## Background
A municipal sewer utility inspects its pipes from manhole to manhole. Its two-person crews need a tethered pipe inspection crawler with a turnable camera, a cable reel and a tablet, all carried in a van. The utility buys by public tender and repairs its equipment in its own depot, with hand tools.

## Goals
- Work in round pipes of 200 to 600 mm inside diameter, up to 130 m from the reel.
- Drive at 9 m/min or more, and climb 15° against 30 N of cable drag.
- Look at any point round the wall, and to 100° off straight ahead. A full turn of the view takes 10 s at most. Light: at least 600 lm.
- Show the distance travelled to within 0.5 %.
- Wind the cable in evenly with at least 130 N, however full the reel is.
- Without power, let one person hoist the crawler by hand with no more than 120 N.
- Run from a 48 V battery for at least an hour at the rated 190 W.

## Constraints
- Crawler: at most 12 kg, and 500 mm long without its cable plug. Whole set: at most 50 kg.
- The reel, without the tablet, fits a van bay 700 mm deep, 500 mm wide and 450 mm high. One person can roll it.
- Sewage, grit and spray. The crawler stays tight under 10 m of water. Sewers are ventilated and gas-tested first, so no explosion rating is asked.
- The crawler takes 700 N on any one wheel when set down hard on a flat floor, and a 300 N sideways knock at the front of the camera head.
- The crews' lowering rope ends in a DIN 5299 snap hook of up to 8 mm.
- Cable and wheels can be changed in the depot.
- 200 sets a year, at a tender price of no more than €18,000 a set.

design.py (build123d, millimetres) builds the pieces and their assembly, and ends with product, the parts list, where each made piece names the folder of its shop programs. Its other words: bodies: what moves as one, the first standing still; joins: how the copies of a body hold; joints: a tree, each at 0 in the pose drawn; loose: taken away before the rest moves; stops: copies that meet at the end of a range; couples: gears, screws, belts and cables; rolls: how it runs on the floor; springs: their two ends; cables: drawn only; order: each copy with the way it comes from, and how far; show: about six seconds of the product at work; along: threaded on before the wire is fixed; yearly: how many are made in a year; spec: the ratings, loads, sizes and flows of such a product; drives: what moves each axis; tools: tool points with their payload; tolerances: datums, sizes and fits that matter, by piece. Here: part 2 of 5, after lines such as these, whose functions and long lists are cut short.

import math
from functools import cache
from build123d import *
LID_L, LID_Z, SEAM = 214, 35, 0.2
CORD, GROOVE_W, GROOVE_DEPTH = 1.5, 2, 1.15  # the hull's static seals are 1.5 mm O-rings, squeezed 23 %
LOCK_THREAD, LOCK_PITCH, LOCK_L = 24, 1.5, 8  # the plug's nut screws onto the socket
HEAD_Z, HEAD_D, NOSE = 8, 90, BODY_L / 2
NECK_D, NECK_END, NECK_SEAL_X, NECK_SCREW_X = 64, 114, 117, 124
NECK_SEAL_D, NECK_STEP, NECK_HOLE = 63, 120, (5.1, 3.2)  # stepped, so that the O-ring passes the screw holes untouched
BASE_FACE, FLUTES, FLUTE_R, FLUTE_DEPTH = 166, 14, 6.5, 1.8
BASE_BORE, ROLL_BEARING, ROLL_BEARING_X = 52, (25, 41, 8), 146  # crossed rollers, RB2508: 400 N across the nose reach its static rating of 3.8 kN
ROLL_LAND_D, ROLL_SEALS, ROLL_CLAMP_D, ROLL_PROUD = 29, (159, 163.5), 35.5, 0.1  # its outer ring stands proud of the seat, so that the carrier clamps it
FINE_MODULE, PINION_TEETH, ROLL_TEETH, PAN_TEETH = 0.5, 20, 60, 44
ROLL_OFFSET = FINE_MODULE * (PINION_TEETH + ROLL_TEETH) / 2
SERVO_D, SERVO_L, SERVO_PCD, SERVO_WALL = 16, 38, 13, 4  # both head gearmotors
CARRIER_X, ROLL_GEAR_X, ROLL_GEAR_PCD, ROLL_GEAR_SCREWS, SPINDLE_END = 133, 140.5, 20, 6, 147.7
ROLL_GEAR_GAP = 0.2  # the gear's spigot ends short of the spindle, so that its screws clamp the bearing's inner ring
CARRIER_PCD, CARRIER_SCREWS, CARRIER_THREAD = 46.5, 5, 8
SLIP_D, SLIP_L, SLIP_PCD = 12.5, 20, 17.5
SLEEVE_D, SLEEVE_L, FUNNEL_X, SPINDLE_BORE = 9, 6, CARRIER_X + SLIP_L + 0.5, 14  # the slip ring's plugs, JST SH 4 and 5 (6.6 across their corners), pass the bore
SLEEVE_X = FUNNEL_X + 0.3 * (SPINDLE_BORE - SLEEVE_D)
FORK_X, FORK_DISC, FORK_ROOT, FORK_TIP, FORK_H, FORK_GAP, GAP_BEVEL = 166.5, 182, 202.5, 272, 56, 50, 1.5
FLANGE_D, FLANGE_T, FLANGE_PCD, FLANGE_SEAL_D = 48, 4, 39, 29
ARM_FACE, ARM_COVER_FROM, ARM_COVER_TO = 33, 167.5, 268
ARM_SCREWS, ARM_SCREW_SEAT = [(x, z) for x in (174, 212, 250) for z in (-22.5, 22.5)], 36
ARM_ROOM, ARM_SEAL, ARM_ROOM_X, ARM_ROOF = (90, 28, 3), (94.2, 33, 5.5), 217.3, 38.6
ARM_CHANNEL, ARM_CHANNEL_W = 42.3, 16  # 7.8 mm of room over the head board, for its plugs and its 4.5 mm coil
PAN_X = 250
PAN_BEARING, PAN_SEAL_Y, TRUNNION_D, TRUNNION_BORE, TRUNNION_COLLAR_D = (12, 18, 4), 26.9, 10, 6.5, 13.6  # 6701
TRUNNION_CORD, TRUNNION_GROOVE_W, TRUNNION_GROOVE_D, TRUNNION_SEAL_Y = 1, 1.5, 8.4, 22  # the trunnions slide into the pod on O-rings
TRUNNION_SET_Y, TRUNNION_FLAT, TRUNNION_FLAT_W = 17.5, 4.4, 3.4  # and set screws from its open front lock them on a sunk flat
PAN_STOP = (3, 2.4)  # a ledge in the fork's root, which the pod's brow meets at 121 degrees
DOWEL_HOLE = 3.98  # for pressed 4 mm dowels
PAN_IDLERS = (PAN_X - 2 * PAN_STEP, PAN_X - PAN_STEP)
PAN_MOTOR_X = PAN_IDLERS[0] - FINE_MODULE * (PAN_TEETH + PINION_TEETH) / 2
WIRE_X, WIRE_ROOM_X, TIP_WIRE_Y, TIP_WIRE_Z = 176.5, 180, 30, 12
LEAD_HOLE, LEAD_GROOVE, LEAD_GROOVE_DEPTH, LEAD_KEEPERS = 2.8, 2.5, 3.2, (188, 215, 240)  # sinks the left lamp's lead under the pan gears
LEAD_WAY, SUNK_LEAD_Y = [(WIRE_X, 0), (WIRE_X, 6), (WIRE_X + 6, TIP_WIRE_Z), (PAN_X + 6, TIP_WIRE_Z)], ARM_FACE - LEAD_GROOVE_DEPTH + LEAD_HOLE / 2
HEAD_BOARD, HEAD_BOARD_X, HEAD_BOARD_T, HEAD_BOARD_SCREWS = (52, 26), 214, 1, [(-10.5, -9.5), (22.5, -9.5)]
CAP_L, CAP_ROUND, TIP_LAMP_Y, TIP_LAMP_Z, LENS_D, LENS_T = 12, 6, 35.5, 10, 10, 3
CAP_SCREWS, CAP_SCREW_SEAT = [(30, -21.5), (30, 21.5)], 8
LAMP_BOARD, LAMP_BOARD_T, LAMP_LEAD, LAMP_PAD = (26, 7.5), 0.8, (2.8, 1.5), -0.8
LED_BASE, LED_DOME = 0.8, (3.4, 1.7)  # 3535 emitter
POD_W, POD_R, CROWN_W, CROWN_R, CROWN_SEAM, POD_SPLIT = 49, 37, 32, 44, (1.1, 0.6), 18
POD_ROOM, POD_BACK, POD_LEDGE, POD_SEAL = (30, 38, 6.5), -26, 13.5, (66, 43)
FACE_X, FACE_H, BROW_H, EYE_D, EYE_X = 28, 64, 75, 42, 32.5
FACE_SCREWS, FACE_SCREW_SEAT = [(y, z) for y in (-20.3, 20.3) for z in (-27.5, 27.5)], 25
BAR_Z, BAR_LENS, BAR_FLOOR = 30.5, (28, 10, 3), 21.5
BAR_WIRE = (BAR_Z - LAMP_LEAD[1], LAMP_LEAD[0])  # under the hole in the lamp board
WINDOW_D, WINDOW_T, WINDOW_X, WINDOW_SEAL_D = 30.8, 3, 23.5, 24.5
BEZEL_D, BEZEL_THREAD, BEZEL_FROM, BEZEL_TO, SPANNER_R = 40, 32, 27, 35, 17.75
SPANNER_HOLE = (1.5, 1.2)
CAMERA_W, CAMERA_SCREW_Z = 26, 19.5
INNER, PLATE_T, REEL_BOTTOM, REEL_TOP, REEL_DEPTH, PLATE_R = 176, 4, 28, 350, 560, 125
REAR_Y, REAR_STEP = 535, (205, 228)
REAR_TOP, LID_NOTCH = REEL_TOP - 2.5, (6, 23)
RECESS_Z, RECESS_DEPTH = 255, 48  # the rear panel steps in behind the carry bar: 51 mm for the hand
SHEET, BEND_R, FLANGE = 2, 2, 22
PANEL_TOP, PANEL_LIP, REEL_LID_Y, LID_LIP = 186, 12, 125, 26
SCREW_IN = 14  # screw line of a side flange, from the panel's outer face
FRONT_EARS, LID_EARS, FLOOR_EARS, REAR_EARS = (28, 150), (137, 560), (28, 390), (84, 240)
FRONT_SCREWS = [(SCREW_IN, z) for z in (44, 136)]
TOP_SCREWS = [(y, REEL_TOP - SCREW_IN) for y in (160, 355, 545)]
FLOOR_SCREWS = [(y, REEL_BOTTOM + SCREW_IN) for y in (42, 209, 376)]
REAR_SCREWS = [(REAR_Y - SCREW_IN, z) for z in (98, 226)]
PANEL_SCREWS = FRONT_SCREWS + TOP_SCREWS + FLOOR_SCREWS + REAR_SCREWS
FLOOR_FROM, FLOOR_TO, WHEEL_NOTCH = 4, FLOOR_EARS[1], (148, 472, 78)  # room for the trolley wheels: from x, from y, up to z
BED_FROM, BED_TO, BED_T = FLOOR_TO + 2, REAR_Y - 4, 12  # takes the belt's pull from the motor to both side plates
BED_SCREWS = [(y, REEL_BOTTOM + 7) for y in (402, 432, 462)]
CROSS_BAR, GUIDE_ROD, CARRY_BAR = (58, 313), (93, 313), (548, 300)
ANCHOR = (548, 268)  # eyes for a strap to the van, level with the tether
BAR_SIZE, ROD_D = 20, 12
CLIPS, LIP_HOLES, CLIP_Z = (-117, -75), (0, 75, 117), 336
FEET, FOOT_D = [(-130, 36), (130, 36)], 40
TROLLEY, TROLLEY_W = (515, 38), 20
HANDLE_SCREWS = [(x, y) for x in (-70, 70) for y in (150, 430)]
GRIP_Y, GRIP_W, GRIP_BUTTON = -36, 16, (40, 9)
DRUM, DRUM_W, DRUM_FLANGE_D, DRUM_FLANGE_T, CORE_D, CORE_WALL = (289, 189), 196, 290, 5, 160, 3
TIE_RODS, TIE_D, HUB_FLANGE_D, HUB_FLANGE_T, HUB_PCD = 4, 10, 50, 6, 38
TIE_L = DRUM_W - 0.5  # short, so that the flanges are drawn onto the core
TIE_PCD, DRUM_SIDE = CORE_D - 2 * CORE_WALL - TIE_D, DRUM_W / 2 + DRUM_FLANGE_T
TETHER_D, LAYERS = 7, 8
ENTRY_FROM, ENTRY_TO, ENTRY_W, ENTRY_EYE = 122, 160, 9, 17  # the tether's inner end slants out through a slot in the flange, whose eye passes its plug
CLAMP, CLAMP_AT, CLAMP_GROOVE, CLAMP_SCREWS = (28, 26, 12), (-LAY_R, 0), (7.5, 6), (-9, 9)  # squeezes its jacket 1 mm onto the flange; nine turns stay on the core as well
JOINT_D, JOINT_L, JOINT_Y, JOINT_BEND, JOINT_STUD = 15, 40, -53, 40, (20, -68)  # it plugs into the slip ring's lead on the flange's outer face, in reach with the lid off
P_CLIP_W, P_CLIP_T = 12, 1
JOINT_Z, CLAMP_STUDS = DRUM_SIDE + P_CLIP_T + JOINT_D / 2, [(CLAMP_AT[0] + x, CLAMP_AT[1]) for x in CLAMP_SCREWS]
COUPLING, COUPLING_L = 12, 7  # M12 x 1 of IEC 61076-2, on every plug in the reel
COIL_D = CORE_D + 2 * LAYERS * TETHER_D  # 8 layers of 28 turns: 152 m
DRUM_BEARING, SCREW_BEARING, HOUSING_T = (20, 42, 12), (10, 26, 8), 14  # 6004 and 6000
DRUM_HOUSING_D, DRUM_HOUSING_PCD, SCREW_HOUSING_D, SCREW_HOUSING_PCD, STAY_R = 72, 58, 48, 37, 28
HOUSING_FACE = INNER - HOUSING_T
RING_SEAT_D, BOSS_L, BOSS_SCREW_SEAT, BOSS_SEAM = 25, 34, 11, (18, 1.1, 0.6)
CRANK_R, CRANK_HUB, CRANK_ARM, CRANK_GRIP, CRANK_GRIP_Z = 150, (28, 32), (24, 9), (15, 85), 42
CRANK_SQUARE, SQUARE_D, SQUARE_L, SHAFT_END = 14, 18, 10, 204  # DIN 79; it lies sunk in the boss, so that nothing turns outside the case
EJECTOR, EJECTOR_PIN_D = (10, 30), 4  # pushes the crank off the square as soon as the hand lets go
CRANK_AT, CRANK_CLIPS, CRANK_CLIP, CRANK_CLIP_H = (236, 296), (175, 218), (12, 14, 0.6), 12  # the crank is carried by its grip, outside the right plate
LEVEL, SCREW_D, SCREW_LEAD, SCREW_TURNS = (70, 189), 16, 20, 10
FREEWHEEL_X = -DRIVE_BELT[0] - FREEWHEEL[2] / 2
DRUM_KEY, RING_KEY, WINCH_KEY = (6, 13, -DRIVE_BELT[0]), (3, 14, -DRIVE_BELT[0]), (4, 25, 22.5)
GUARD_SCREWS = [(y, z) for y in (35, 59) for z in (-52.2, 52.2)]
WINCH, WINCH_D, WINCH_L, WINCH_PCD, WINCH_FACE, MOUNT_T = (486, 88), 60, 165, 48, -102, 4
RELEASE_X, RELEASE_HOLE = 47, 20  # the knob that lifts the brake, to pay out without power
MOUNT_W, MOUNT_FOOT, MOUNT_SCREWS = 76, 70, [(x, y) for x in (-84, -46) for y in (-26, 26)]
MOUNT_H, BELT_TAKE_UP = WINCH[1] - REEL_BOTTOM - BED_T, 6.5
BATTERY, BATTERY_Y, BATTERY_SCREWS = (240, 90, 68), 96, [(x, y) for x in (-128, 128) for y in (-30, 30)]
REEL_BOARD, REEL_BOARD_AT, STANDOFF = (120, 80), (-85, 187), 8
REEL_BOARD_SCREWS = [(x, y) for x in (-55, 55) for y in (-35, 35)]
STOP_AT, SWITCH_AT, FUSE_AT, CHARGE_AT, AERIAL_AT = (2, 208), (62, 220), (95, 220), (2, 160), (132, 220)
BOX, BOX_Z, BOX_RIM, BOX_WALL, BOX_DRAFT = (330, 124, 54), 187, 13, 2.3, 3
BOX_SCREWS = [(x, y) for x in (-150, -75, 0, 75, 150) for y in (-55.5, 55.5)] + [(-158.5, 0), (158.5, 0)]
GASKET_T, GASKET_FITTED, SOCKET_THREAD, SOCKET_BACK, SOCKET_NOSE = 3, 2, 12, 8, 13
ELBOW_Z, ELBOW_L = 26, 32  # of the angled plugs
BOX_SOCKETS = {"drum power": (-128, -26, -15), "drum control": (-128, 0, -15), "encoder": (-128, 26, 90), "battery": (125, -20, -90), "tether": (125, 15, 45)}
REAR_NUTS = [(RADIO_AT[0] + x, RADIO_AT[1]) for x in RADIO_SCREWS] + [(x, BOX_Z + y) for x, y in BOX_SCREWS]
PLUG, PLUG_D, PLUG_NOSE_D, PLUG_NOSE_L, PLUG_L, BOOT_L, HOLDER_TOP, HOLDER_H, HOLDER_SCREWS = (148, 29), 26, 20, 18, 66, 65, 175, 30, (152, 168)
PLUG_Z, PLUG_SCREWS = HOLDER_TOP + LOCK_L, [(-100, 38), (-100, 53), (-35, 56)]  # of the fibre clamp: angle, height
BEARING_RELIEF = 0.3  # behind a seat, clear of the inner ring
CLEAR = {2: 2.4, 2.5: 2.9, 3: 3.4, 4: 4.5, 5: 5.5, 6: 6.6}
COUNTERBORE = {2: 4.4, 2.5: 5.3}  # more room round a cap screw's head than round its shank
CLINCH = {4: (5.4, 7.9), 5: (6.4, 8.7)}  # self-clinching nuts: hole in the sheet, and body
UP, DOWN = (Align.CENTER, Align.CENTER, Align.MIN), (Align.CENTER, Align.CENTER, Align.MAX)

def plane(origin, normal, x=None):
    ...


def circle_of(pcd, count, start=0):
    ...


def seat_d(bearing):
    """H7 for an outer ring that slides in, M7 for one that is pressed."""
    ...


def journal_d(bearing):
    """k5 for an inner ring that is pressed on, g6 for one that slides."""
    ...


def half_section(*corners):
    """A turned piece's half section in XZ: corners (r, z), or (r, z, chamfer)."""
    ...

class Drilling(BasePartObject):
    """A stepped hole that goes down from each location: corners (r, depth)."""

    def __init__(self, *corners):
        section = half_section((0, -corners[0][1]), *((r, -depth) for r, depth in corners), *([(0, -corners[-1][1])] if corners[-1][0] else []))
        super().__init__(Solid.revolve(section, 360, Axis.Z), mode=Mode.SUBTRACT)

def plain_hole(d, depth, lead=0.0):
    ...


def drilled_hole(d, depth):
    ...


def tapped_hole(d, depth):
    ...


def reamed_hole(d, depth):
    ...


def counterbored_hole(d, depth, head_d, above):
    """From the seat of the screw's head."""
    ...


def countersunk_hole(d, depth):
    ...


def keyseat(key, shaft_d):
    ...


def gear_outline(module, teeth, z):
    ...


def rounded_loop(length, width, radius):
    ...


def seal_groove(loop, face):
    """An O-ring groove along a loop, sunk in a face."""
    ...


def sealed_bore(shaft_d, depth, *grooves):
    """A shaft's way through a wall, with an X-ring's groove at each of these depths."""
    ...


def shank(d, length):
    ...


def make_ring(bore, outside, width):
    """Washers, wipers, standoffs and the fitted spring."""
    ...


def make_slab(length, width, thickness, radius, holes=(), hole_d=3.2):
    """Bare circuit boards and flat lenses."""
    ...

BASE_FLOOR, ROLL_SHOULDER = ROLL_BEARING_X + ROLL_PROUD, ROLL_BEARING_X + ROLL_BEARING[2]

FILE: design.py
def base_section():
    neck, land, bore, root = NECK_D / 2 - 0.02, NECK_SEAL_D / 2 - 0.03, BASE_BORE / 2, NECK_SEAL_D / 2 - GROOVE_DEPTH
    seat, relief = seat_d(ROLL_BEARING) / 2, ROLL_SHOULDER + BEARING_RELIEF
    return half_section((bore, NECK_END, 0.5), (land, NECK_END, 0.6), (land, NECK_SEAL_X - 1), (root, NECK_SEAL_X - 1), (root, NECK_SEAL_X + 1), (land, NECK_SEAL_X + 1),
                        (land, NECK_STEP + 0.3), (neck, NECK_STEP + 0.8), (neck, NOSE),
                        (HEAD_D / 2, NOSE, 7), (HEAD_D / 2, BASE_FACE, 0.8), (0, BASE_FACE), (0, relief), (ROLL_CLAMP_D / 2, relief), (ROLL_CLAMP_D / 2, ROLL_SHOULDER),
                        (seat, ROLL_SHOULDER), (seat, BASE_FLOOR, 0.4), (bore, BASE_FLOOR))


def make_head_base():
    with BuildPart() as base:
        revolve(base_section(), Axis.Z)
        with Locations((0, 0, BASE_FACE)):
            sealed_bore(ROLL_LAND_D, BASE_FACE - ROLL_SHOULDER, *[BASE_FACE - at for at in ROLL_SEALS])
        with Locations(*[(x, y, NOSE) for x, y in circle_of(HEAD_D + 2 * (FLUTE_R - FLUTE_DEPTH), FLUTES, 180 / FLUTES)]):
            Cylinder(FLUTE_R, BASE_FACE - NOSE, align=UP, mode=Mode.SUBTRACT)
        with Locations((-ROLL_OFFSET, 0, BASE_FLOOR)):  # room for the roll motor, which clocks its carrier
            Cylinder(SERVO_D / 2 + 0.6, BASE_FLOOR - NECK_END, align=DOWN, mode=Mode.SUBTRACT)
        with Locations(*[plane((0, way * NECK_D / 2, NECK_SCREW_X), (0, way, 0)) for way in (1, -1)]):
            drilled_hole(*NECK_HOLE)
        with Locations(*[plane((x, y, BASE_FLOOR), (0, 0, -1)) for x, y in circle_of(CARRIER_PCD, CARRIER_SCREWS)]):
            tapped_hole(2.5, CARRIER_THREAD)
    return base.part


def make_spindle():
    r, land, top = journal_d(ROLL_BEARING) / 2, ROLL_LAND_D / 2, FORK_X + FLANGE_T
    with BuildPart() as spindle:
        revolve(half_section((SPINDLE_BORE / 2, SPINDLE_END), (r, SPINDLE_END, 0.4), (r, ROLL_SHOULDER), (land, ROLL_SHOULDER, 0.5), (land, FORK_X), (FLANGE_D / 2 - 0.02, FORK_X),
                             (FLANGE_D / 2 - 0.02, top, 0.4), (SLEEVE_D / 2, top, 0.5), (SLEEVE_D / 2, SLEEVE_X), (SPINDLE_BORE / 2, FUNNEL_X)), Axis.Z)
        with Locations(*[plane((x, y, SPINDLE_END), (0, 0, -1)) for x, y in circle_of(ROLL_GEAR_PCD, ROLL_GEAR_SCREWS, 45)]):
            tapped_hole(2, 6)
        with Locations(*[plane((x, y, FORK_X), (0, 0, -1)) for x, y in circle_of(FLANGE_PCD, 4, 45)]):
            countersunk_hole(3, FLANGE_T)
    return spindle.part


def make_roll_gear():
    r, face, end = ROLL_BEARING[0] / 2 - 0.02, ROLL_BEARING_X - 0.5, SPINDLE_END - ROLL_GEAR_GAP
    with BuildPart() as gear:
        extrude(gear_outline(FINE_MODULE, ROLL_TEETH, ROLL_GEAR_X), face - ROLL_GEAR_X)
        revolve(half_section((0, face), (14, face), (14, ROLL_BEARING_X), (r, ROLL_BEARING_X), (r, end, 0.3), (0, end)), Axis.Z)
        with Locations((0, 0, end)):
            plain_hole(SPINDLE_BORE, 8)
        with Locations(*[plane((x, y, ROLL_GEAR_X + 2.2), (0, 0, -1)) for x, y in circle_of(ROLL_GEAR_PCD, ROLL_GEAR_SCREWS, 45)]):
            counterbored_hole(2, 6, COUNTERBORE[2], 3)
    return gear.part


@cache
def make_pinion():
    with BuildPart() as pinion:
        extrude(gear_outline(FINE_MODULE, PINION_TEETH, 0), 4)
        with Locations((0, 0, 4)):
            Cylinder(4.25, 4, align=UP)
        with Locations((0, 0, 8)):
            plain_hole(3.02, 8)
        with Locations(plane((4.25, 0, 6), (1, 0, 0))):
            plain_hole(2, 4)
    return pinion.part


def make_roll_carrier():
    wall = CARRIER_X + SERVO_WALL
    with BuildPart() as carrier:
        with BuildSketch(Plane.XY.offset(CARRIER_X)):
            Circle(BASE_BORE / 2 - 0.06)
            with Locations((-ROLL_OFFSET, 0)):
                Circle(SERVO_D / 2 + 0.55)
            with Locations(*vertices().filter_by(lambda corner: abs(corner.Y) > 1)):
                Circle(2, mode=Mode.SUBTRACT)
        extrude(amount=ROLL_BEARING_X - CARRIER_X)
        with BuildSketch(Plane.XY.offset(wall)):
            Circle(ROLL_CLAMP_D / 2)
            Rectangle(40, 20, align=(Align.MAX, Align.CENTER))
        extrude(amount=ROLL_BEARING_X - wall, mode=Mode.SUBTRACT)
        for x, y, d in ((0, 0, SLIP_D + 0.1), (-ROLL_OFFSET, 0, 7), (0, SLIP_PCD / 2, 2), (0, -SLIP_PCD / 2, 2)):
            with Locations((x, y, wall)):
                plain_hole(d, SERVO_WALL)
        with Locations(*[(-ROLL_OFFSET, way * SERVO_PCD / 2, wall - 2.1) for way in (1, -1)]):
            counterbored_hole(2, 2, COUNTERBORE[2], 3)
        with Locations(*[(x, y, ROLL_BEARING_X) for x, y in circle_of(CARRIER_PCD, CARRIER_SCREWS)]):
            plain_hole(CLEAR[2.5], ROLL_BEARING_X - CARRIER_X)
    return carrier.part


def make_slip_capsule():
    with BuildPart() as capsule:
        revolve(half_section((0, -1.5), (11, -1.5), (11, 0), (SLIP_D / 2, 0), (SLIP_D / 2, SLIP_L), (2.53, SLIP_L), (2.53, SLIP_L - 8), (0, SLIP_L - 8)), Axis.Z)
        with Locations((0, SLIP_PCD / 2), (0, -SLIP_PCD / 2)):
            plain_hole(CLEAR[2], 1.5)
    return capsule.part


def make_slip_sleeve():
    """Turns the slip ring's rotor with the spindle. Its flutes let the body's gas into fork and pod, so that one sensor sees every leak."""
    r = SLEEVE_D / 2 + 0.1
    with BuildPart() as sleeve:
        revolve(half_section((2.4, 0), (r, 0), (r, SLEEVE_L, 0.5), (2.4, SLEEVE_L)), Axis.Z)
        with PolarLocations(r, 4):
            Cylinder(0.8, SLEEVE_L, align=UP, mode=Mode.SUBTRACT)
    return sleeve.part


def make_fork():
    """X along the roll axis, Y along the pan axis."""
    seat = FORK_X + FLANGE_T
    with BuildPart() as fork:
        revolve(Rot(0, 90, 0) * half_section((0, seat), (FLANGE_D / 2, seat), (FLANGE_D / 2, FORK_X, 0.4), (HEAD_D / 2, FORK_X, 0.5), (HEAD_D / 2, FORK_TIP), (0, FORK_TIP)), Axis.X)
        with BuildSketch(Plane.XZ):  # flats
            for way in (1, -1):
                Polygon(*[(x, way * z) for x, z in [(FORK_DISC, FORK_H / 2), (FORK_TIP, FORK_H / 2), (FORK_TIP, HEAD_D), (FORK_DISC, HEAD_D)][::way]], align=None)
        extrude(amount=HEAD_D, both=True, mode=Mode.SUBTRACT)
        for start, level, height in ((FORK_ROOT, PAN_STOP[1] / 2, HEAD_D), (FORK_ROOT, -PAN_STOP[1] / 2, -HEAD_D), (FORK_ROOT + PAN_STOP[0], -PAN_STOP[1] / 2, PAN_STOP[1])):
            with BuildSketch(Plane((start, 0, level))):
                RectangleRounded(HEAD_D, FORK_GAP, 5.5, align=(Align.MIN, Align.CENTER))
            extrude(amount=height, mode=Mode.SUBTRACT)
        gap = edges().filter_by_position(Axis.Y, -FORK_GAP / 2 - SEAM, FORK_GAP / 2 + SEAM).filter_by_position(Axis.X, FORK_ROOT - SEAM, FORK_TIP).group_by(Axis.Z)
        chamfer(gap[0] + gap[-1], GAP_BEVEL)
        with Locations(*[plane((seat, y, z), (-1, 0, 0)) for y, z in circle_of(FLANGE_PCD, 4, 45)]):
            tapped_hole(3, 7)
        seal_groove(Wire.make_circle(FLANGE_SEAL_D / 2), plane((seat, 0, 0), (-1, 0, 0)))
        with Locations(plane((seat, 0, 0), (-1, 0, 0))):
            plain_hole(12, WIRE_ROOM_X - seat)
        for way in (1, -1):
            face = plane((0, way * ARM_FACE, 0), (0, way, 0))
            with BuildSketch(face):
                with Locations(((FORK_X + ARM_COVER_TO + SEAM - 10) / 2, 0)):
                    Rectangle(ARM_COVER_TO + SEAM - FORK_X + 10, HEAD_D)
            extrude(amount=HEAD_D, mode=Mode.SUBTRACT)
            with Locations(face * Pos(PAN_X, 0)):
                plain_hole(seat_d(PAN_BEARING), PAN_BEARING[2], 0.3)
                plain_hole(PAN_BEARING[1] - 2, PAN_BEARING[2] + BEARING_RELIEF)
                sealed_bore(PAN_BEARING[0], 9, ARM_FACE - PAN_SEAL_Y)
            for x, z in ARM_SCREWS:
                with Locations(face * Pos(x, z)):
                    tapped_hole(2.5, 6) if x < FORK_ROOT else plain_hole(2.5, 9)
            with BuildSketch(face):  # way for the tip lamp's lead
                with Locations((PAN_X + 6, -way * TIP_WIRE_Z)):
                    SlotOverall(9, 3.5)
            extrude(amount=TIP_WIRE_Y - 1.8 - ARM_FACE, mode=Mode.SUBTRACT)
            with Locations(plane((FORK_TIP, way * TIP_WIRE_Y, TIP_WIRE_Z), (1, 0, 0))):
                plain_hole(LEAD_HOLE, 14)
            with Locations(*[plane((FORK_TIP, way * y, z), (1, 0, 0)) for y, z in CAP_SCREWS]):
                tapped_hole(2.5, 5)
        left, right = plane((0, ARM_FACE, 0), (0, 1, 0)), plane((0, -ARM_FACE, 0), (0, -1, 0))
        with Locations(left * Pos(WIRE_X, 0)):
            plain_hole(8, 2 * ARM_FACE)
        with BuildSketch(left):
            for (x0, z0), (x1, z1) in zip(LEAD_WAY, LEAD_WAY[1:]):
                SlotCenterPoint(((x0 + x1) / 2, -(z0 + z1) / 2), (x1, -z1), LEAD_GROOVE)
        extrude(amount=-LEAD_GROOVE_DEPTH, mode=Mode.SUBTRACT)
        with Locations(right * Pos(PAN_MOTOR_X, 0)):
            plain_hole(SERVO_D + 0.5, 2 * ARM_FACE - SERVO_WALL)
        with Locations(left * Pos(PAN_MOTOR_X, 0)):
            plain_hole(7, SERVO_WALL)
        with Locations(*[left * Pos(PAN_MOTOR_X, way * SERVO_PCD / 2, -2.1) for way in (1, -1)]):
            counterbored_hole(2, 2, COUNTERBORE[2], 3)
        with Locations(*[left * Pos(x, 0) for x in PAN_IDLERS]):
            reamed_hole(DOWEL_HOLE, 5)
        with Locations(*[right * Pos(HEAD_BOARD_X + x, z) for x, z in HEAD_BOARD_SCREWS]):
            tapped_hole(2, 4.8)
    return fork.part


@cache
def make_arm_cover():
    """Z out along the pan axis."""
    with BuildPart() as cover:
        with BuildSketch(Plane.YZ.offset(ARM_COVER_FROM)):
            Circle(HEAD_D / 2)
        extrude(amount=ARM_COVER_TO - ARM_COVER_FROM)
        with BuildSketch(Plane.XY.offset(ARM_FACE)):
            with Locations((ARM_COVER_FROM, 0)):
                RectangleRounded(ARM_COVER_TO - ARM_COVER_FROM, FORK_H, 4, align=(Align.MIN, Align.CENTER))
        extrude(amount=HEAD_D, mode=Mode.INTERSECT)
        for size, roof in ((ARM_ROOM, ARM_ROOF), ((ARM_ROOM[0], ARM_CHANNEL_W, 3), ARM_CHANNEL)):  # room for gears or board, and for coil and leads
            with BuildSketch(Plane((ARM_ROOM_X, 0, ARM_FACE))):
                RectangleRounded(*size)
            extrude(amount=roof - ARM_FACE, mode=Mode.SUBTRACT)
        seal_groove(rounded_loop(*ARM_SEAL), plane((ARM_ROOM_X, 0, ARM_FACE), (0, 0, -1)))
        with Locations(*[(x, y, ARM_SCREW_SEAT) for x, y in ARM_SCREWS]):
            counterbored_hole(2.5, 4, 5, 8)
    return cover.part


@cache
def make_lamp_cap():
    """Z forward from the arm's tip, x out along the pan axis."""
    with BuildPart() as cap:
        Cylinder(HEAD_D / 2, CAP_L, align=UP)
        with BuildSketch(Plane.YZ.offset(FORK_GAP / 2)):
            Rectangle(FORK_H, CAP_L, align=(Align.CENTER, Align.MIN))
            fillet(vertices().group_by(Axis.Y)[-1], CAP_ROUND)
        extrude(amount=HEAD_D, mode=Mode.INTERSECT)
        with BuildSketch():
            with Locations((TIP_LAMP_Y - 1, 0)):
                RectangleRounded(13, 31, 3)
        extrude(amount=5, mode=Mode.SUBTRACT)
        with Locations(*[(TIP_LAMP_Y, way * TIP_LAMP_Z, CAP_L) for way in (1, -1)]):
            plain_hole(LENS_D + 0.1, LENS_T)
            plain_hole(8, CAP_L)
        with Locations(*[(x, y, CAP_SCREW_SEAT) for x, y in CAP_SCREWS]):
            counterbored_hole(2.5, CAP_L, 5, CAP_L)
    return cap.part


@cache
def make_lamp_board():
    return make_slab(*LAMP_BOARD, LAMP_BOARD_T, 2, [LAMP_LEAD], 2)


@cache
def make_tip_lens():
    """A collimator that reaches down over the LED's dome; its rim lies on the cap's ledge."""
    foot, rim = LAMP_BOARD_T + LED_BASE + 0.1, CAP_L - LENS_T
    with BuildPart() as lens:
        revolve(half_section((0, foot + LED_DOME[1]), (LED_DOME[0] / 2, foot + LED_DOME[1]), (LED_DOME[0] / 2, foot), (2.2, foot), (3.2, foot + 3), (3.9, rim),
                             (LENS_D / 2, rim), (LENS_D / 2, CAP_L), (0, CAP_L)), Axis.Z)
    return lens.part


def make_lead_sleeve():
    return make_ring(1.3, LEAD_HOLE + 0.1, BAR_FLOOR - POD_SPLIT)


def make_head_board():
    return make_slab(*HEAD_BOARD, HEAD_BOARD_T, 2, HEAD_BOARD_SCREWS, 2.2)


TRUNNION_SEATS = [(TRUNNION_D - 0.02, POD_ROOM[0] / 2, POD_W / 2), (journal_d(PAN_BEARING), POD_W / 2, ARM_FACE)]  # in the pod, in seal and bearing: diameter, from, to


def trunnion_pin(bore, end):
    pin, r, collar, root, wall = TRUNNION_SEATS[0][0] / 2, TRUNNION_SEATS[1][0] / 2, TRUNNION_COLLAR_D / 2, TRUNNION_GROOVE_D / 2, POD_ROOM[0] / 2
    low, high = TRUNNION_SEAL_Y - TRUNNION_GROOVE_W / 2, TRUNNION_SEAL_Y + TRUNNION_GROOVE_W / 2
    revolve(half_section((bore / 2, wall), (pin, wall, 0.4), (pin, low), (root, low), (root, high), (pin, high), (pin, POD_W / 2), (r, POD_W / 2, 0.3), (r, ARM_FACE),
                         (collar, ARM_FACE), (collar, end), (bore / 2, end, 0.5) if bore else (0, end)), Axis.Z)
    with Locations((TRUNNION_FLAT, 0, TRUNNION_SET_Y)):
        Box(pin, TRUNNION_D, TRUNNION_FLAT_W, align=(Align.MIN, Align.CENTER, Align.CENTER), mode=Mode.SUBTRACT)


def make_trunnion():
    """The camera's plugs, JST SH 3 and 4 (5.7 across their corners), pass its bore one after the other."""
    with BuildPart() as trunnion:
        trunnion_pin(TRUNNION_BORE, ARM_FACE + 1.2)
    return trunnion.part


def make_pan_gear():
    with BuildPart() as gear:
        trunnion_pin(0, ARM_FACE + 0.5)
        extrude(gear_outline(FINE_MODULE, PAN_TEETH, ARM_FACE + 0.5), 4.5)
    return gear.part


@cache
def make_pan_idler():
    with BuildPart() as gear:
        extrude(gear_outline(FINE_MODULE, PAN_TEETH, 0.5), ARM_ROOF - ARM_FACE - 0.7)
        Cylinder(3.5, 0.5, align=UP)
        Cylinder(2.025, 20, mode=Mode.SUBTRACT)
    return gear.part


def make_pod_shell():
    """X toward the window, Y along the pan axis."""
    front = plane((POD_SPLIT, 0, 0), (1, 0, 0))
    with BuildPart() as shell:
        for r, width in ((POD_R, POD_W), (CROWN_R, CROWN_W)):
            revolve(Rot(90, 0, 0) * half_section((0, -width / 2), (r, -width / 2, 1.5), (r, width / 2, 1.5), (0, width / 2)), Axis.Y)
        with BuildSketch():
            with Locations((CROWN_R, 0)):
                Rectangle(2 * CROWN_SEAM[1], CROWN_SEAM[0])
        revolve(axis=Axis.Y, mode=Mode.SUBTRACT)
        split(bisect_by=front, keep=Keep.BOTTOM)
        with BuildSketch(front):
            RectangleRounded(*POD_ROOM)
        extrude(amount=POD_BACK - POD_SPLIT, mode=Mode.SUBTRACT)
        with BuildSketch(front):
            SlotOverall(POD_SEAL[0] - 4.4, POD_SEAL[1] - 4.4, rotation=90)
        extrude(amount=POD_LEDGE - POD_SPLIT, mode=Mode.SUBTRACT)
        with Locations(*[plane((0, way * POD_W / 2, 0), (0, way, 0)) for way in (1, -1)]):
            plain_hole(TRUNNION_D, POD_W / 2, 0.3)
        with Locations(*[plane((POD_LEDGE, way * TRUNNION_SET_Y, 0), (1, 0, 0)) for way in (1, -1)]):
            plain_hole(3, POD_LEDGE)
        with Locations(*[front * Pos(y, z) for y, z in FACE_SCREWS]):
            tapped_hole(2.5, 6)
    return shell.part


def make_pod_face():
    """Z toward the window, x up."""
    back = plane((0, 0, POD_SPLIT), (0, 0, -1))
    with BuildPart() as face:
        with BuildSketch(Plane.XY.offset(POD_SPLIT)):
            RectangleRounded(FACE_H, POD_W, 4)
            RectangleRounded(BROW_H, CROWN_W + 1, 3)
            fillet(vertices().filter_by(lambda corner: abs(abs(corner.X) - FACE_H / 2) + abs(abs(corner.Y) - (CROWN_W + 1) / 2) < 0.01), 2)
        extrude(amount=FACE_X - POD_SPLIT)
        with Locations((0, 0, EYE_X)):
            Cylinder(EYE_D / 2, EYE_X - POD_SPLIT, align=DOWN)
            Drilling((BEZEL_THREAD / 2, 0), (BEZEL_THREAD / 2, 7), (BEZEL_THREAD / 2 - 0.5, 7), (BEZEL_THREAD / 2 - 0.5, EYE_X - WINDOW_X))
            plain_hole(21, EYE_X)
        seal_groove(Wire.make_circle(WINDOW_SEAL_D / 2), Plane.XY.offset(WINDOW_X))
        seal_groove(rounded_loop(*POD_SEAL, POD_SEAL[1] / 2), back)
        for size, floor in (((BAR_LENS[1] + 0.2, BAR_LENS[0] + 0.2, 3.1), FACE_X - BAR_LENS[2]), ((LAMP_BOARD[1] + 0.5, LAMP_BOARD[0] + 0.5, 2), BAR_FLOOR)):
            with BuildSketch(Plane.XY.offset(floor)):
                with Locations((BAR_Z, 0), (-BAR_Z, 0)):
                    RectangleRounded(*size)
            extrude(amount=FACE_X - floor, mode=Mode.SUBTRACT)
        with Locations(*[back * Pos(way * BAR_WIRE[0], -way * BAR_WIRE[1]) for way in (1, -1)]):
            plain_hole(LEAD_HOLE, 4)
        with Locations(back * Pos(CAMERA_SCREW_Z, 0), back * Pos(-CAMERA_SCREW_Z, 0)):
            tapped_hole(2, 5.3)
        with Locations(*[(z, y, FACE_SCREW_SEAT) for y, z in FACE_SCREWS]):
            counterbored_hole(2.5, 8, COUNTERBORE[2.5], 4)
    return face.part


def make_bezel():
    r, relief = BEZEL_THREAD / 2, EYE_X - 1.5
    with BuildPart() as bezel:
        revolve(half_section((11.5, BEZEL_FROM), (r, BEZEL_FROM, 0.6), (r, relief), (r - 0.8, relief), (r - 0.8, EYE_X), (BEZEL_D / 2, EYE_X), (BEZEL_D / 2, BEZEL_TO, 1),
                             (16.5, BEZEL_TO), (13.5, EYE_X), (11.5, BEZEL_FROM + 1)), Axis.Z)
        with Locations((0, SPANNER_R, BEZEL_TO), (0, -SPANNER_R, BEZEL_TO)):  # for a pin spanner
            drilled_hole(*SPANNER_HOLE)
    return bezel.part


def make_camera():
    with BuildPart() as camera:
        with BuildSketch(Plane.XY.offset(POD_SPLIT)):
            RectangleRounded(2 * CAMERA_SCREW_Z + 6, CAMERA_W, 5)
            with Locations((CAMERA_SCREW_Z, 0), (-CAMERA_SCREW_Z, 0)):
                Circle(CLEAR[2] / 2, mode=Mode.SUBTRACT)
        extrude(amount=-1.5)
        with Locations((0, 0, POD_SPLIT)):
            Box(CAMERA_W, CAMERA_W, 41, align=DOWN)
            Cylinder(9.5, 4, align=UP)
        with Locations((0, 0, POD_SPLIT + 4)):
            Drilling((7.5, 0), (5, 1.5))
    return camera.part


# ================================================================ reel frame: plates have x to the rear and y up
def plate_holes(side):
    holes = [(*at, CLEAR[4]) for at in PANEL_SCREWS] + [(*at, CLEAR[5]) for at in (CROSS_BAR, GUIDE_ROD, CARRY_BAR, *BED_SCREWS)] + [(*at, CLEAR[6]) for at in (TROLLEY, ANCHOR)]
    holes += [(DRUM[0] + y, DRUM[1] + z, CLEAR[5]) for y, z in circle_of(DRUM_HOUSING_PCD, 4, 45)]
    holes += [(LEVEL[0] + y, LEVEL[1] + z, CLEAR[4]) for y, z in circle_of(SCREW_HOUSING_PCD, 4, 45)]
    if side < 0:
        return holes + [(LEVEL[0] + y, LEVEL[1] + z, CLEAR[4]) for y, z in GUARD_SCREWS]
    return holes + [(*DRUM, DRUM_BEARING[0] + 4), (DRUM[0] + STAY_R, DRUM[1], CLEAR[4])] + [(PLUG[1], z, CLEAR[4]) for z in HOLDER_SCREWS] + [(CRANK_AT[0], z, CLEAR[4]) for z in CRANK_CLIPS]

def make_side_plate(side):
    with BuildPart() as plate:
        with BuildSketch():
            Polygon((0, REEL_BOTTOM), (REAR_Y + 3, REEL_BOTTOM), (REAR_Y + 3, REAR_STEP[0]), (REEL_DEPTH, REAR_STEP[1]), (REEL_DEPTH, REEL_TOP), (0, REEL_TOP), align=None)
            fillet(vertices().filter_by(lambda corner: corner.X > 0 or corner.Y < REEL_TOP), 4)
            fillet(vertices().group_by(Axis.X)[0].sort_by(Axis.Y)[-1], PLATE_R)
            for y, z, d in plate_holes(side):
                with Locations((y, z)):
                    Circle(d / 2, mode=Mode.SUBTRACT)
        extrude(amount=PLATE_T)
    return plate.part


def make_left_plate():
    return make_side_plate(-1)


def make_right_plate():
    return make_side_plate(1)


def fold(start, end, height, t=SHEET, r=BEND_R):
    """A flange folded up from the edge start-end of a face that lies on z = 0, to the right of that edge."""
    along = Vector(*end) - Vector(*start)
    with BuildSketch(Plane((*start, 0), x_dir=(along.Y, -along.X, 0), z_dir=-along)) as section:
        with Locations((0, r + t)):
            Circle(r + t)
            Circle(r, mode=Mode.SUBTRACT)
            Rectangle(2 * (r + t), 2 * (r + t), align=(Align.MIN, Align.MAX), mode=Mode.INTERSECT)
        with Locations((r, r + t)):
            Rectangle(t, height - r - t, align=(Align.MIN, Align.MIN))
    extrude(section.sketch, -along.length)


EDGE = INNER - SHEET - BEND_R  # where a panel's side flange starts to bend


def tray(start, end, ears, nuts, lip=0, half=INNER - 0.3):
    """A panel's face between the side plates, from start to end along y, with side flanges for clinch nuts, and a lip at its start."""
    start += SHEET + BEND_R if lip else 0
    with BuildSketch() as face:
        with Locations((0, start)):
            Rectangle(2 * half, end - start, align=(Align.CENTER, Align.MIN))
        if half > EDGE:
            with Locations(*[(way * (EDGE + 5), sum(ears) / 2) for way in (1, -1)]):
                Rectangle(10, ears[1] - ears[0], mode=Mode.SUBTRACT)
            with Locations(*[(way * INNER, y) for way in (1, -1) for y in (ears[0] - SHEET / 2, ears[1] + SHEET / 2) if start < y < end]):  # bend reliefs
                SlotOverall(2 * (INNER - EDGE + SHEET), SHEET, mode=Mode.SUBTRACT)
    extrude(face.sketch, SHEET)
    fold((EDGE, ears[0]), (EDGE, ears[1]), FLANGE)
    fold((-EDGE, ears[1]), (-EDGE, ears[0]), FLANGE)
    if lip:
        fold((-half, start), (half, start), lip)
    with Locations(*[plane((way * INNER, y, SCREW_IN), (way, 0, 0)) for way in (1, -1) for y in nuts]):
        plain_hole(CLINCH[4][0], SHEET)


def pierce(holes):
    for x, y, d in holes:
        with Locations((x, y, SHEET)):
            plain_hole(d, SHEET)


def make_front_panel():
    """y runs down the panel."""
    with BuildPart() as panel:
        tray(-PANEL_TOP, -REEL_BOTTOM, (-FRONT_EARS[1], -FRONT_EARS[0]), [-z for _, z in FRONT_SCREWS], PANEL_LIP)
    return panel.part


def make_reel_lid():
    """Upside down: x runs to the left."""
    with BuildPart() as lid:
        tray(REEL_LID_Y, REEL_DEPTH, LID_EARS, [y for y, _ in TOP_SCREWS], LID_LIP)
        for x in CLIPS + LIP_HOLES:
            with Locations(plane((-x, REEL_LID_Y, REEL_TOP - CLIP_Z), (0, -1, 0))):
                plain_hole(CLINCH[4][0] if x in CLIPS else CLEAR[4], SHEET)
    return lid.part


def make_floor():
    with BuildPart() as floor:
        tray(FLOOR_FROM, FLOOR_TO, FLOOR_EARS, [y for y, _ in FLOOR_SCREWS], half=EDGE)
        pierce([(*at, CLINCH[5][0]) for at in FEET] + [(*at, CLINCH[4][0]) for at in HANDLE_SCREWS[::2]] + [(x, BATTERY_Y + y, CLINCH[4][0]) for x, y in BATTERY_SCREWS])
    return floor.part


def make_motor_bed():
    x, y, _ = WHEEL_NOTCH
    side = [(INNER, BED_FROM), (INNER, y), (x, y), (x, BED_TO)]
    with BuildPart() as bed:
        with BuildSketch():
            Polygon(*side, *[(-u, v) for u, v in side[::-1]], align=None)
            fillet(vertices().filter_by(lambda corner: abs(corner.X) < INNER), 8.5)
            with Locations(*[(u, WINCH[0] + v) for u, v in MOUNT_SCREWS]):  # these tension the drive belt
                SlotCenterToCenter(BELT_TAKE_UP, CLEAR[5], rotation=90, mode=Mode.SUBTRACT)
        extrude(amount=BED_T)
        with Locations(*[plane((*at, 0), (0, 0, -1)) for at in HANDLE_SCREWS[1::2]]):
            plain_hole(4, BED_T)
        with Locations(*[plane((way * INNER, v, z - REEL_BOTTOM), (way, 0, 0)) for way in (1, -1) for v, z in BED_SCREWS]):
            tapped_hole(5, 14)
    return bed.part


def make_rear_panel():
    """y runs up the panel."""
    bend = SHEET + BEND_R
    with BuildPart() as panel:
        tray(REEL_BOTTOM, RECESS_Z - bend, REAR_EARS, [z for _, z in REAR_SCREWS])
        with BuildSketch(Plane.YZ):  # the hand's recess
            with BuildLine():
                FilletPolyline((RECESS_Z - bend - 1, SHEET / 2), (RECESS_Z - SHEET / 2, SHEET / 2), (RECESS_Z - SHEET / 2, RECESS_DEPTH + SHEET / 2), (REAR_TOP, RECESS_DEPTH + SHEET / 2), radius=BEND_R + SHEET / 2)
            trace(line_width=SHEET)
        extrude(amount=INNER - 0.3, both=True)
        with Locations(*[(way * INNER, REEL_TOP, RECESS_DEPTH) for way in (1, -1)]):  # room for the lid's flanges
            Box(2 * LID_NOTCH[0], 2 * LID_NOTCH[1], 10, mode=Mode.SUBTRACT)
        with Locations(*[(way * INNER, 0, 0) for way in (1, -1)]):
            Box(2 * (INNER - WHEEL_NOTCH[0]), 2 * WHEEL_NOTCH[2], 10, mode=Mode.SUBTRACT)
        pierce([(*STOP_AT, 22.3), (*SWITCH_AT, 12.3), (*FUSE_AT, 12.3), (*CHARGE_AT, 16.3), (*AERIAL_AT, 6.5), (RELEASE_X, WINCH[1], RELEASE_HOLE)])
        pierce([(REEL_BOARD_AT[0] + x, REEL_BOARD_AT[1] + y, 4.2) for x, y in REEL_BOARD_SCREWS] + [(*at, CLINCH[4][0]) for at in REAR_NUTS])
    return panel.part


def hood_form(inset):
    """The control box's drafted hood, or the room in it, from the underside of its flange."""
    with BuildPart() as form:
        with BuildSketch():
            RectangleRounded(BOX[0] - 2 * (BOX_RIM + inset), BOX[1] - 2 * (BOX_RIM + inset), 14 - inset)
        extrude(amount=BOX[2] - inset, taper=BOX_DRAFT)
        fillet(faces().sort_by(Axis.Z)[-1].edges(), 7 - inset)
    return form.part


def box_rim(thickness):
    with BuildSketch() as rim:
        Rectangle(*BOX[:2])
        with Locations(*BOX_SCREWS):
            Circle(CLEAR[4] / 2, mode=Mode.SUBTRACT)
    extrude(rim.sketch, thickness)


def make_control_box():
    """Shuts board, radio and the backs of the panel's fittings off from the wet drum."""
    outside, room = hood_form(0), hood_form(BOX_WALL)
    with BuildPart() as hood:
        box_rim(BOX_WALL)
        add(outside)
        add(room, mode=Mode.SUBTRACT)
        with Locations(*[(x, y, BOX[2]) for x, y, _ in BOX_SOCKETS.values()]):
            plain_hole(SOCKET_THREAD + 0.3, BOX_WALL)
    return hood.part


def make_box_gasket():
    with BuildPart() as gasket:
        box_rim(GASKET_T)
        with BuildSketch():
            RectangleRounded(BOX[0] - 2 * (BOX_RIM + BOX_WALL), BOX[1] - 2 * (BOX_RIM + BOX_WALL), 14 - BOX_WALL)
        extrude(amount=GASKET_T, mode=Mode.SUBTRACT)
    return gasket.part


@cache
def make_box_socket():
    """The face that seals on the wall at z = 0."""
    with BuildPart() as socket:
        with BuildSketch():
            RegularPolygon(7.5, 6, major_radius=False)
        extrude(amount=4)
        revolve(half_section((0, -SOCKET_BACK), (SOCKET_THREAD / 2, -SOCKET_BACK), (SOCKET_THREAD / 2, 0), (COUPLING / 2, SOCKET_NOSE, 0.5), (0, SOCKET_NOSE)), Axis.Z)
    return socket.part


@cache
def make_box_plug():
    """On its socket's axis, the lead toward +x."""
    mouth, r = SOCKET_NOSE - COUPLING_L, JOINT_D / 2
    with BuildPart() as plug:
        revolve(half_section((0, SOCKET_NOSE), (COUPLING / 2, SOCKET_NOSE), (COUPLING / 2, mouth), (r, mouth, 0.5), (r, mouth + 11, 0.5), (r - 1, mouth + 11), (r - 1, ELBOW_Z + r, 1), (0, ELBOW_Z + r)), Axis.Z)
        with Locations(plane((0, 0, ELBOW_Z), (1, 0, 0))):
            Cone(6, 4.5, ELBOW_L, align=UP)
    return plug.part


@cache
def make_anchor_eye():
    """DIN 582, its foot on z = 0."""
    with BuildPart() as nut:
        Cone(10, 7.5, 8.5, align=UP)
        with Locations(plane((0, 0, 18.5), (0, 1, 0))):
            Torus(14, 4)
        with Locations(plane((0, 0, 0), (0, 0, -1))):
            plain_hole(6, 10)
    return nut.part


def cross_bar_outline():
    half, slot = BAR_SIZE / 2, [(0, -3), (-1.8, -3), (-1.8, -5), (-3.2, -5), (-5.6, -2.6), (-5.6, 2.6), (-3.2, 5), (-1.8, 5), (-1.8, 3), (0, 3)]
    side = [(half, 1 - half), *((half + u, v) for u, v in slot), (half, half - 1)]
    return [(u * c - v * s, u * s + v * c) for c, s in ((1, 0), (0, 1), (-1, 0), (0, -1)) for u, v in side]


def make_spacer(length, d=None, outline=None):
    """A bar along Z, tapped M5 at each end."""
    with BuildPart() as bar:
        with BuildSketch():
            Circle(d / 2) if d else Polygon(*outline, align=None)
        extrude(amount=length / 2, both=True)
        with Locations(*[plane((0, 0, way * length / 2), (0, 0, way)) for way in (1, -1)]):
            tapped_hole(5, 14)
    return bar.part


def make_cross_bar():
    return make_spacer(2 * INNER, outline=cross_bar_outline())


def make_guide_rod():
    return make_spacer(2 * INNER, ROD_D)


def make_carry_bar():
    return make_spacer(2 * INNER, BAR_SIZE)


@cache
def make_tie_rod():
    return make_spacer(TIE_L, TIE_D)


@cache
def make_trolley_stud():
    with BuildPart() as stud:
        revolve(half_section((0, 0), (8, 0, 0.5), (8, 2), (6, 2), (6, TROLLEY_W + 4.3, 0.4), (0, TROLLEY_W + 4.3)), Axis.Z)
        with Locations((0, 0, TROLLEY_W + 4.3)):
            tapped_hole(6, 10)
    return stud.part


@cache
def make_trolley_wheel():
    r = TROLLEY[1]
    with BuildPart() as wheel:
        revolve(half_section((6.05, 2.1), (r, 2.1, 3), (r, TROLLEY_W + 2.1, 3), (10, TROLLEY_W + 2.1), (10, TROLLEY_W + 4.1), (6.05, TROLLEY_W + 4.1)), Axis.Z)
    return wheel.part


@cache
def make_foot():
    with BuildPart() as foot:
        revolve(half_section((2.75, 0), (FOOT_D / 2, 0), (FOOT_D / 2 - 2, -REEL_BOTTOM, 2), (7, -REEL_BOTTOM), (7, -7), (2.75, -7)), Axis.Z)
    return foot.part


def make_pull_handle():
    """Pushed in under the floor; its grip stands far enough ahead of the front panel for the fingers."""
    # Its grip and inner tubes slide out of the outer tubes, which are screwed down; they are one solid here, without that slide
    (left, front), (right, rear) = HANDLE_SCREWS[0], HANDLE_SCREWS[-1]
    with BuildPart() as handle:
        with BuildSketch():
            with Locations((0, GRIP_Y)):
                RectangleRounded(right - left + 30, 2 * rear, 22, align=(Align.CENTER, Align.MIN))
            with Locations((0, GRIP_Y + GRIP_W)):
                RectangleRounded(right - left - 22, 2 * rear, 8, align=(Align.CENTER, Align.MIN), mode=Mode.SUBTRACT)
            Rectangle(2 * INNER, 2 * (rear + 15), mode=Mode.INTERSECT)
        extrude(amount=-18)
        fillet(faces().sort_by(Axis.Z)[0].edges(), 4)
        with Locations(*[plane((x, y, -5), (0, 0, -1)) for x, y in HANDLE_SCREWS]):
            counterbored_hole(4, 5, 10, 13)
        with BuildSketch(plane((0, GRIP_Y, -8), (0, -1, 0))):  # gap round the release button
            RectangleRounded(GRIP_BUTTON[0] + 1.6, GRIP_BUTTON[1] + 1.6, 3.8)
            RectangleRounded(*GRIP_BUTTON, 3, mode=Mode.SUBTRACT)
        extrude(amount=-2, mode=Mode.SUBTRACT)
    return handle.part


@cache
def make_clip():
    """Holds the tether's end on the lid for carrying."""
    with BuildPart() as clip:
        with BuildSketch(Plane.YZ):
            Polygon((-9, 0), (9, 0), (9, 6), (6.5, 8), (6, 7.2), (8, 5.6), (8, 1), (-8, 1), (-8, 5.6), (-6, 7.2), (-6.5, 8), (-9, 6), align=None)
        extrude(amount=7, both=True)
        with Locations((0, 0, 1)):
            plain_hole(CLEAR[4], 1)
    return clip.part


@cache
def make_cable_clip(bore):
    """Its pad on z = 0, the cable along y."""
    with BuildPart() as clip:
        Box(12, 12, 1.5, align=UP)
        with BuildSketch(Plane.XZ):
            with Locations((0, bore / 2 + 2)):
                Circle(bore / 2 + 1.2)
                Circle(bore / 2, mode=Mode.SUBTRACT)
        extrude(amount=3, both=True)
    return clip.part


def make_plug_holder():
    reach = INNER - PLUG[0]
    with BuildPart() as holder:
        with BuildSketch():
            Circle(15)
            Rectangle(reach, 12, align=(Align.MIN, Align.CENTER))
            fillet(vertices().filter_by(lambda corner: 1 < corner.X < 15), 5.5)
        extrude(amount=-HOLDER_H)
        plain_hole(PLUG_NOSE_D + 0.3, HOLDER_H, 1)
        with Locations(*[plane((reach, 0, z - HOLDER_TOP), (1, 0, 0)) for z in HOLDER_SCREWS]):
            tapped_hole(4, 9.5)
    return holder.part


def make_tether_plug():
    # Its locking nut turns on the body; they are one solid here
    r, nose = PLUG_D / 2, PLUG_NOSE_D / 2
    with BuildPart() as plug:
        revolve(half_section((0, -10), (nose - 2, -10), (nose - 2, -PLUG_NOSE_L), (nose, -PLUG_NOSE_L, 0.5), (nose, 0), (LOCK_THREAD / 2, 0), (LOCK_THREAD / 2, -LOCK_L), (r + 1, -LOCK_L, 0.5),
                             (r + 1, 8, 0.5), (r - 1.5, 8), (r - 1.5, 11), (r + 0.5, 11, 0.5), (r + 0.5, 28, 0.5), (r - 1.5, 28), (r - 1.5, 30), (r, 30, 0.5), (r, PLUG_L, 1.5), (0, PLUG_L)), Axis.Z)
        with BuildSketch(Plane.XY.offset(11)):  # grip of the locking nut
            with PolarLocations(r + 1, 20):
                Circle(1.1)
        extrude(amount=17, mode=Mode.SUBTRACT)
        for angle, z in PLUG_SCREWS:
            with BuildSketch(plane((0, 0, z), (1, 0, 0)).rotated((0, 0, angle)).offset(r)):
                Circle(3.3)
                Circle(2.7, mode=Mode.SUBTRACT)
                RegularPolygon(1.25, 6, major_radius=False)
            extrude(amount=-3, mode=Mode.SUBTRACT)
    return plug.part


def make_plug_boot():
    with BuildPart() as boot:
        revolve(half_section((0, 0), (10.5, 0), (10, 14), (6, BOOT_L), (0, BOOT_L)), Axis.Z)
    return boot.part


# ================================================================ drum: round pieces lie about Z, from the reel's middle
@cache
def make_drum_flange():
    with BuildPart() as flange:
        with BuildSketch():
            Circle(DRUM_FLANGE_D / 2)
            Circle(DRUM_BEARING[0] / 2 + 0.1, mode=Mode.SUBTRACT)
            with Locations(*circle_of(TIE_PCD, TIE_RODS, 45), *circle_of(HUB_PCD, 4, 45)):
                Circle(CLEAR[5] / 2, mode=Mode.SUBTRACT)
            SlotArc(Edge.make_circle((CORE_D + ENTRY_W) / 2, start_angle=ENTRY_FROM, end_angle=ENTRY_TO), ENTRY_W, mode=Mode.SUBTRACT)
            with PolarLocations(CORE_D / 2 + ENTRY_W, 1, ENTRY_TO):
                Circle(ENTRY_EYE / 2, mode=Mode.SUBTRACT)
            with Locations(*CLAMP_STUDS, JOINT_STUD):
                Circle(4 / 2, mode=Mode.SUBTRACT)
        extrude(amount=DRUM_FLANGE_T)
    return flange.part


def make_drum_core():
    with BuildPart() as core:
        Cylinder(CORE_D / 2, DRUM_W)
        Cylinder(CORE_D / 2 - CORE_WALL, DRUM_W, mode=Mode.SUBTRACT)
    return core.part


def make_tether_clamp():
    """The face that meets the flange at z = 0."""
    with BuildPart() as clamp:
        with BuildSketch():
            RectangleRounded(*CLAMP[:2], 2)
            with Locations(*[(x, 0) for x in CLAMP_SCREWS]):
                Circle(CLEAR[4] / 2, mode=Mode.SUBTRACT)
        extrude(amount=-CLAMP[2])
        Box(CLAMP_GROOVE[0], CLAMP[1], CLAMP_GROOVE[1], align=DOWN, mode=Mode.SUBTRACT)
    return clamp.part


def make_joint_plug():
    """On the tether's inner end; its mouth at z = 0."""
    r = JOINT_D / 2
    with BuildPart() as plug:
        revolve(half_section((0, -COUPLING_L), (COUPLING / 2, -COUPLING_L), (COUPLING / 2, 0), (r, 0, 0.5), (r, -11), (r - 1, -11), (r - 1, 10 - JOINT_L), (5, -JOINT_L), (0, -JOINT_L)), Axis.Z)
    return plug.part


def make_joint_socket():
    """On the slip ring's lead; the plug's mouth at z = 0."""
    r = JOINT_D / 2
    with BuildPart() as socket:
        revolve(half_section((0, -COUPLING_L), (COUPLING / 2, -COUPLING_L, 0.5), (COUPLING / 2, 2), (r, 2, 0.5), (r, JOINT_L - 10), (4, JOINT_L), (0, JOINT_L)), Axis.Z)
    return socket.part


def make_joint_clip():
    """Its hole on the origin, its loop along x."""
    reach = JOINT_Y - JOINT_STUD[1]
    with BuildPart() as clip:
        with BuildSketch(Plane.YZ):
            with Locations((reach, 0)):
                Rectangle(reach + P_CLIP_W / 2, 2 * P_CLIP_T, align=(Align.MAX, Align.MIN))
            with Locations((reach, P_CLIP_T + JOINT_D / 2)):
                Circle(P_CLIP_T + JOINT_D / 2)
                Circle(JOINT_D / 2, mode=Mode.SUBTRACT)
        extrude(amount=P_CLIP_W / 2, both=True)
        with Locations((0, 0, 2 * P_CLIP_T)):
            plain_hole(CLEAR[4], 2 * P_CLIP_T)
    return clip.part


def make_tether_coil():
    # All its turns as one solid
    wraps, r = round(DRUM_W / TETHER_D), COIL_D / 2 - TETHER_D / 2 + 0.6
    with BuildPart() as coil:
        with BuildSketch(Plane.XZ):
            with BuildLine():
                Polyline((r, DRUM_W / 2), (CORE_D / 2, DRUM_W / 2), (CORE_D / 2, -DRUM_W / 2), (r, -DRUM_W / 2))
                for z in (k * TETHER_D - DRUM_W / 2 for k in range(wraps)):
                    ThreePointArc((r, z), (COIL_D / 2, z + TETHER_D / 2), (r, z + TETHER_D))
            make_face()
        revolve(axis=Axis.Z)
    return coil.part


def drum_hub(*shaft):
    face = DRUM_SIDE + HUB_FLANGE_T
    revolve(half_section((0, DRUM_W / 2), (DRUM_BEARING[0] / 2, DRUM_W / 2, 0.5), (DRUM_BEARING[0] / 2, DRUM_SIDE), (HUB_FLANGE_D / 2, DRUM_SIDE), (HUB_FLANGE_D / 2, face, 0.5), *shaft), Axis.Z)
    with Locations(*[(x, y, face) for x, y in circle_of(HUB_PCD, 4, 45)]):
        plain_hole(5, HUB_FLANGE_T)


def make_drive_hub():
    r, face, end = journal_d(DRUM_BEARING) / 2, DRUM_SIDE + HUB_FLANGE_T, HOUSING_FACE + DRUM_BEARING[2]
    with BuildPart() as hub:
        drum_hub((13, face), (13, FREEWHEEL_X), (r, FREEWHEEL_X), (r, end, 0.8), (0, end))
        keyseat(DRUM_KEY, DRUM_BEARING[0])
    return hub.part


def make_crank_hub():
    r, face = journal_d(DRUM_BEARING) / 2, DRUM_SIDE + HUB_FLANGE_T
    with BuildPart() as hub:
        drum_hub((RING_SEAT_D / 2, face), (RING_SEAT_D / 2, HOUSING_FACE, 0.5), (r, HOUSING_FACE), (r, SHAFT_END - SQUARE_L, 0.5),
                 (SQUARE_D / 2, SHAFT_END - SQUARE_L), (SQUARE_D / 2, SHAFT_END, 1), (0, SHAFT_END))
        with BuildSketch(Plane.XY.offset(SHAFT_END)):
            Circle(DRUM_BEARING[0])
            Rectangle(CRANK_SQUARE, CRANK_SQUARE, rotation=45, mode=Mode.SUBTRACT)
        extrude(amount=-SQUARE_L, mode=Mode.SUBTRACT)
        with Locations((0, 0, SHAFT_END)):
            tapped_hole(EJECTOR[0], EJECTOR[1] + 3)
    return hub.part


def make_housing(bearing, outside, pcd, thread, stay=False):
    """Its mouth at z = 0, the side plate at HOUSING_T."""
    seat, shoulder = seat_d(bearing) / 2, bearing[1] / 2 - 3
    with BuildPart() as housing:
        revolve(half_section((seat, 0, 0.5), (outside / 2, 0, 1), (outside / 2, HOUSING_T, 0.5), (shoulder, HOUSING_T), (shoulder, bearing[2]), (seat, bearing[2])), Axis.Z)
        with Locations(*[(x, y, HOUSING_T) for x, y in circle_of(pcd, 4, 45)]):
            plain_hole(thread, HOUSING_T)
        if stay:
            with Locations((STAY_R, 0, HOUSING_T)):  # for the screw of the slip ring
                plain_hole(CLEAR[4], HOUSING_T)
    return housing.part


@cache
def make_drum_housing():
    return make_housing(DRUM_BEARING, DRUM_HOUSING_D, DRUM_HOUSING_PCD, 5, stay=True)


@cache
def make_screw_housing():
    return make_housing(SCREW_BEARING, SCREW_HOUSING_D, SCREW_HOUSING_PCD, 4)


def make_crank_boss():
    """Shrouds the shaft's square, and guides the crank's hub onto it."""
    r, bore, (seam, width, depth) = DRUM_HOUSING_D / 2, CRANK_HUB[0] / 2 + 0.2, BOSS_SEAM
    with BuildPart() as boss:
        revolve(half_section((bore, 0), (r, 0, 0.5), (r, seam), (r - depth, seam), (r - depth, seam + width), (r, seam + width), (r, BOSS_L, 2),
                             (18, BOSS_L, 1), (18, BOSS_L - 6), (bore, BOSS_L - 6, 1)), Axis.Z)
        with Locations(*[(x, y, BOSS_SCREW_SEAT) for x, y in circle_of(DRUM_HOUSING_PCD, 4, 45)]):
            counterbored_hole(5, BOSS_SCREW_SEAT, 9.5, BOSS_L)
        with Locations((STAY_R, 0, BOSS_SCREW_SEAT)):
            counterbored_hole(4, BOSS_SCREW_SEAT, 8, BOSS_L)
    return boss.part


def make_crank():
    """The mouth of its socket at z = 0, its grip folded in along the arm."""
    (hub_d, hub_l), (width, thick), r, tip = CRANK_HUB, CRANK_ARM, CRANK_GRIP[0] / 2, CRANK_R - CRANK_GRIP[1]
    with BuildPart() as crank:
        revolve(half_section((0, 0), (hub_d / 2, 0, 1), (hub_d / 2, hub_l), (0, hub_l)), Axis.Z)
        with BuildSketch(Plane.XY.offset(hub_l - 1)):
            with Locations((0, CRANK_R / 2)):
                SlotCenterToCenter(CRANK_R, width, rotation=90)
        extrude(amount=-thick)
        with Locations((0, CRANK_R, hub_l - 1)):
            Cylinder(width / 2, CRANK_GRIP_Z + r + 2 - hub_l, align=UP)
        revolve(Pos(0, 0, CRANK_GRIP_Z) * Rot(-90, 0, 0) * half_section((0, tip), (r + 1.5, tip, 1.5), (r + 1.5, tip + 4), (r, tip + 6), (r, CRANK_R), (0, CRANK_R)), Axis((0, 0, CRANK_GRIP_Z), (0, 1, 0)))
        Box(CRANK_SQUARE + 0.2, CRANK_SQUARE + 0.2, SQUARE_L - 1, align=UP, mode=Mode.SUBTRACT)
    return crank.part


def make_crank_ejector():
    # Its pin stands out, and is one solid with its body here
    with BuildPart() as plunger:
        revolve(half_section((0, SQUARE_L), (EJECTOR_PIN_D / 2, SQUARE_L, 1), (EJECTOR_PIN_D / 2, 0), (EJECTOR[0] / 2, 0), *shank(*EJECTOR)), Axis.Z)
    return plunger.part


@cache
def make_crank_clip():
    """Its foot on z = 0, the crank's grip along y."""
    (width, length, t), jaw = CRANK_CLIP, CRANK_GRIP[0] / 2 - 0.2
    with BuildPart() as clip:
        with BuildSketch(Plane.XZ):
            for inset, mode in ((0, Mode.ADD), (t, Mode.SUBTRACT)):
                with Locations((0, inset)):
                    Rectangle(width - 2 * inset, CRANK_CLIP_H + jaw + 1, align=(Align.CENTER, Align.MIN), mode=mode)
                with Locations((0, CRANK_CLIP_H)):
                    Circle(jaw + t - inset, mode=mode)
                with Locations((0, CRANK_CLIP_H + jaw - 0.5)):  # its lips lead the grip in
                    Polygon(*[(way * (width / 2 - inset + flare), z) for way, flare, z in ((-1, 0, 0), (1, 0, 0), (1, 1.5, 2.5), (-1, 1.5, 2.5))], align=None, mode=mode)
        extrude(amount=length / 2, both=True)
        with Locations((0, 0, t)):
            plain_hole(CLEAR[4], t)
    return clip.part
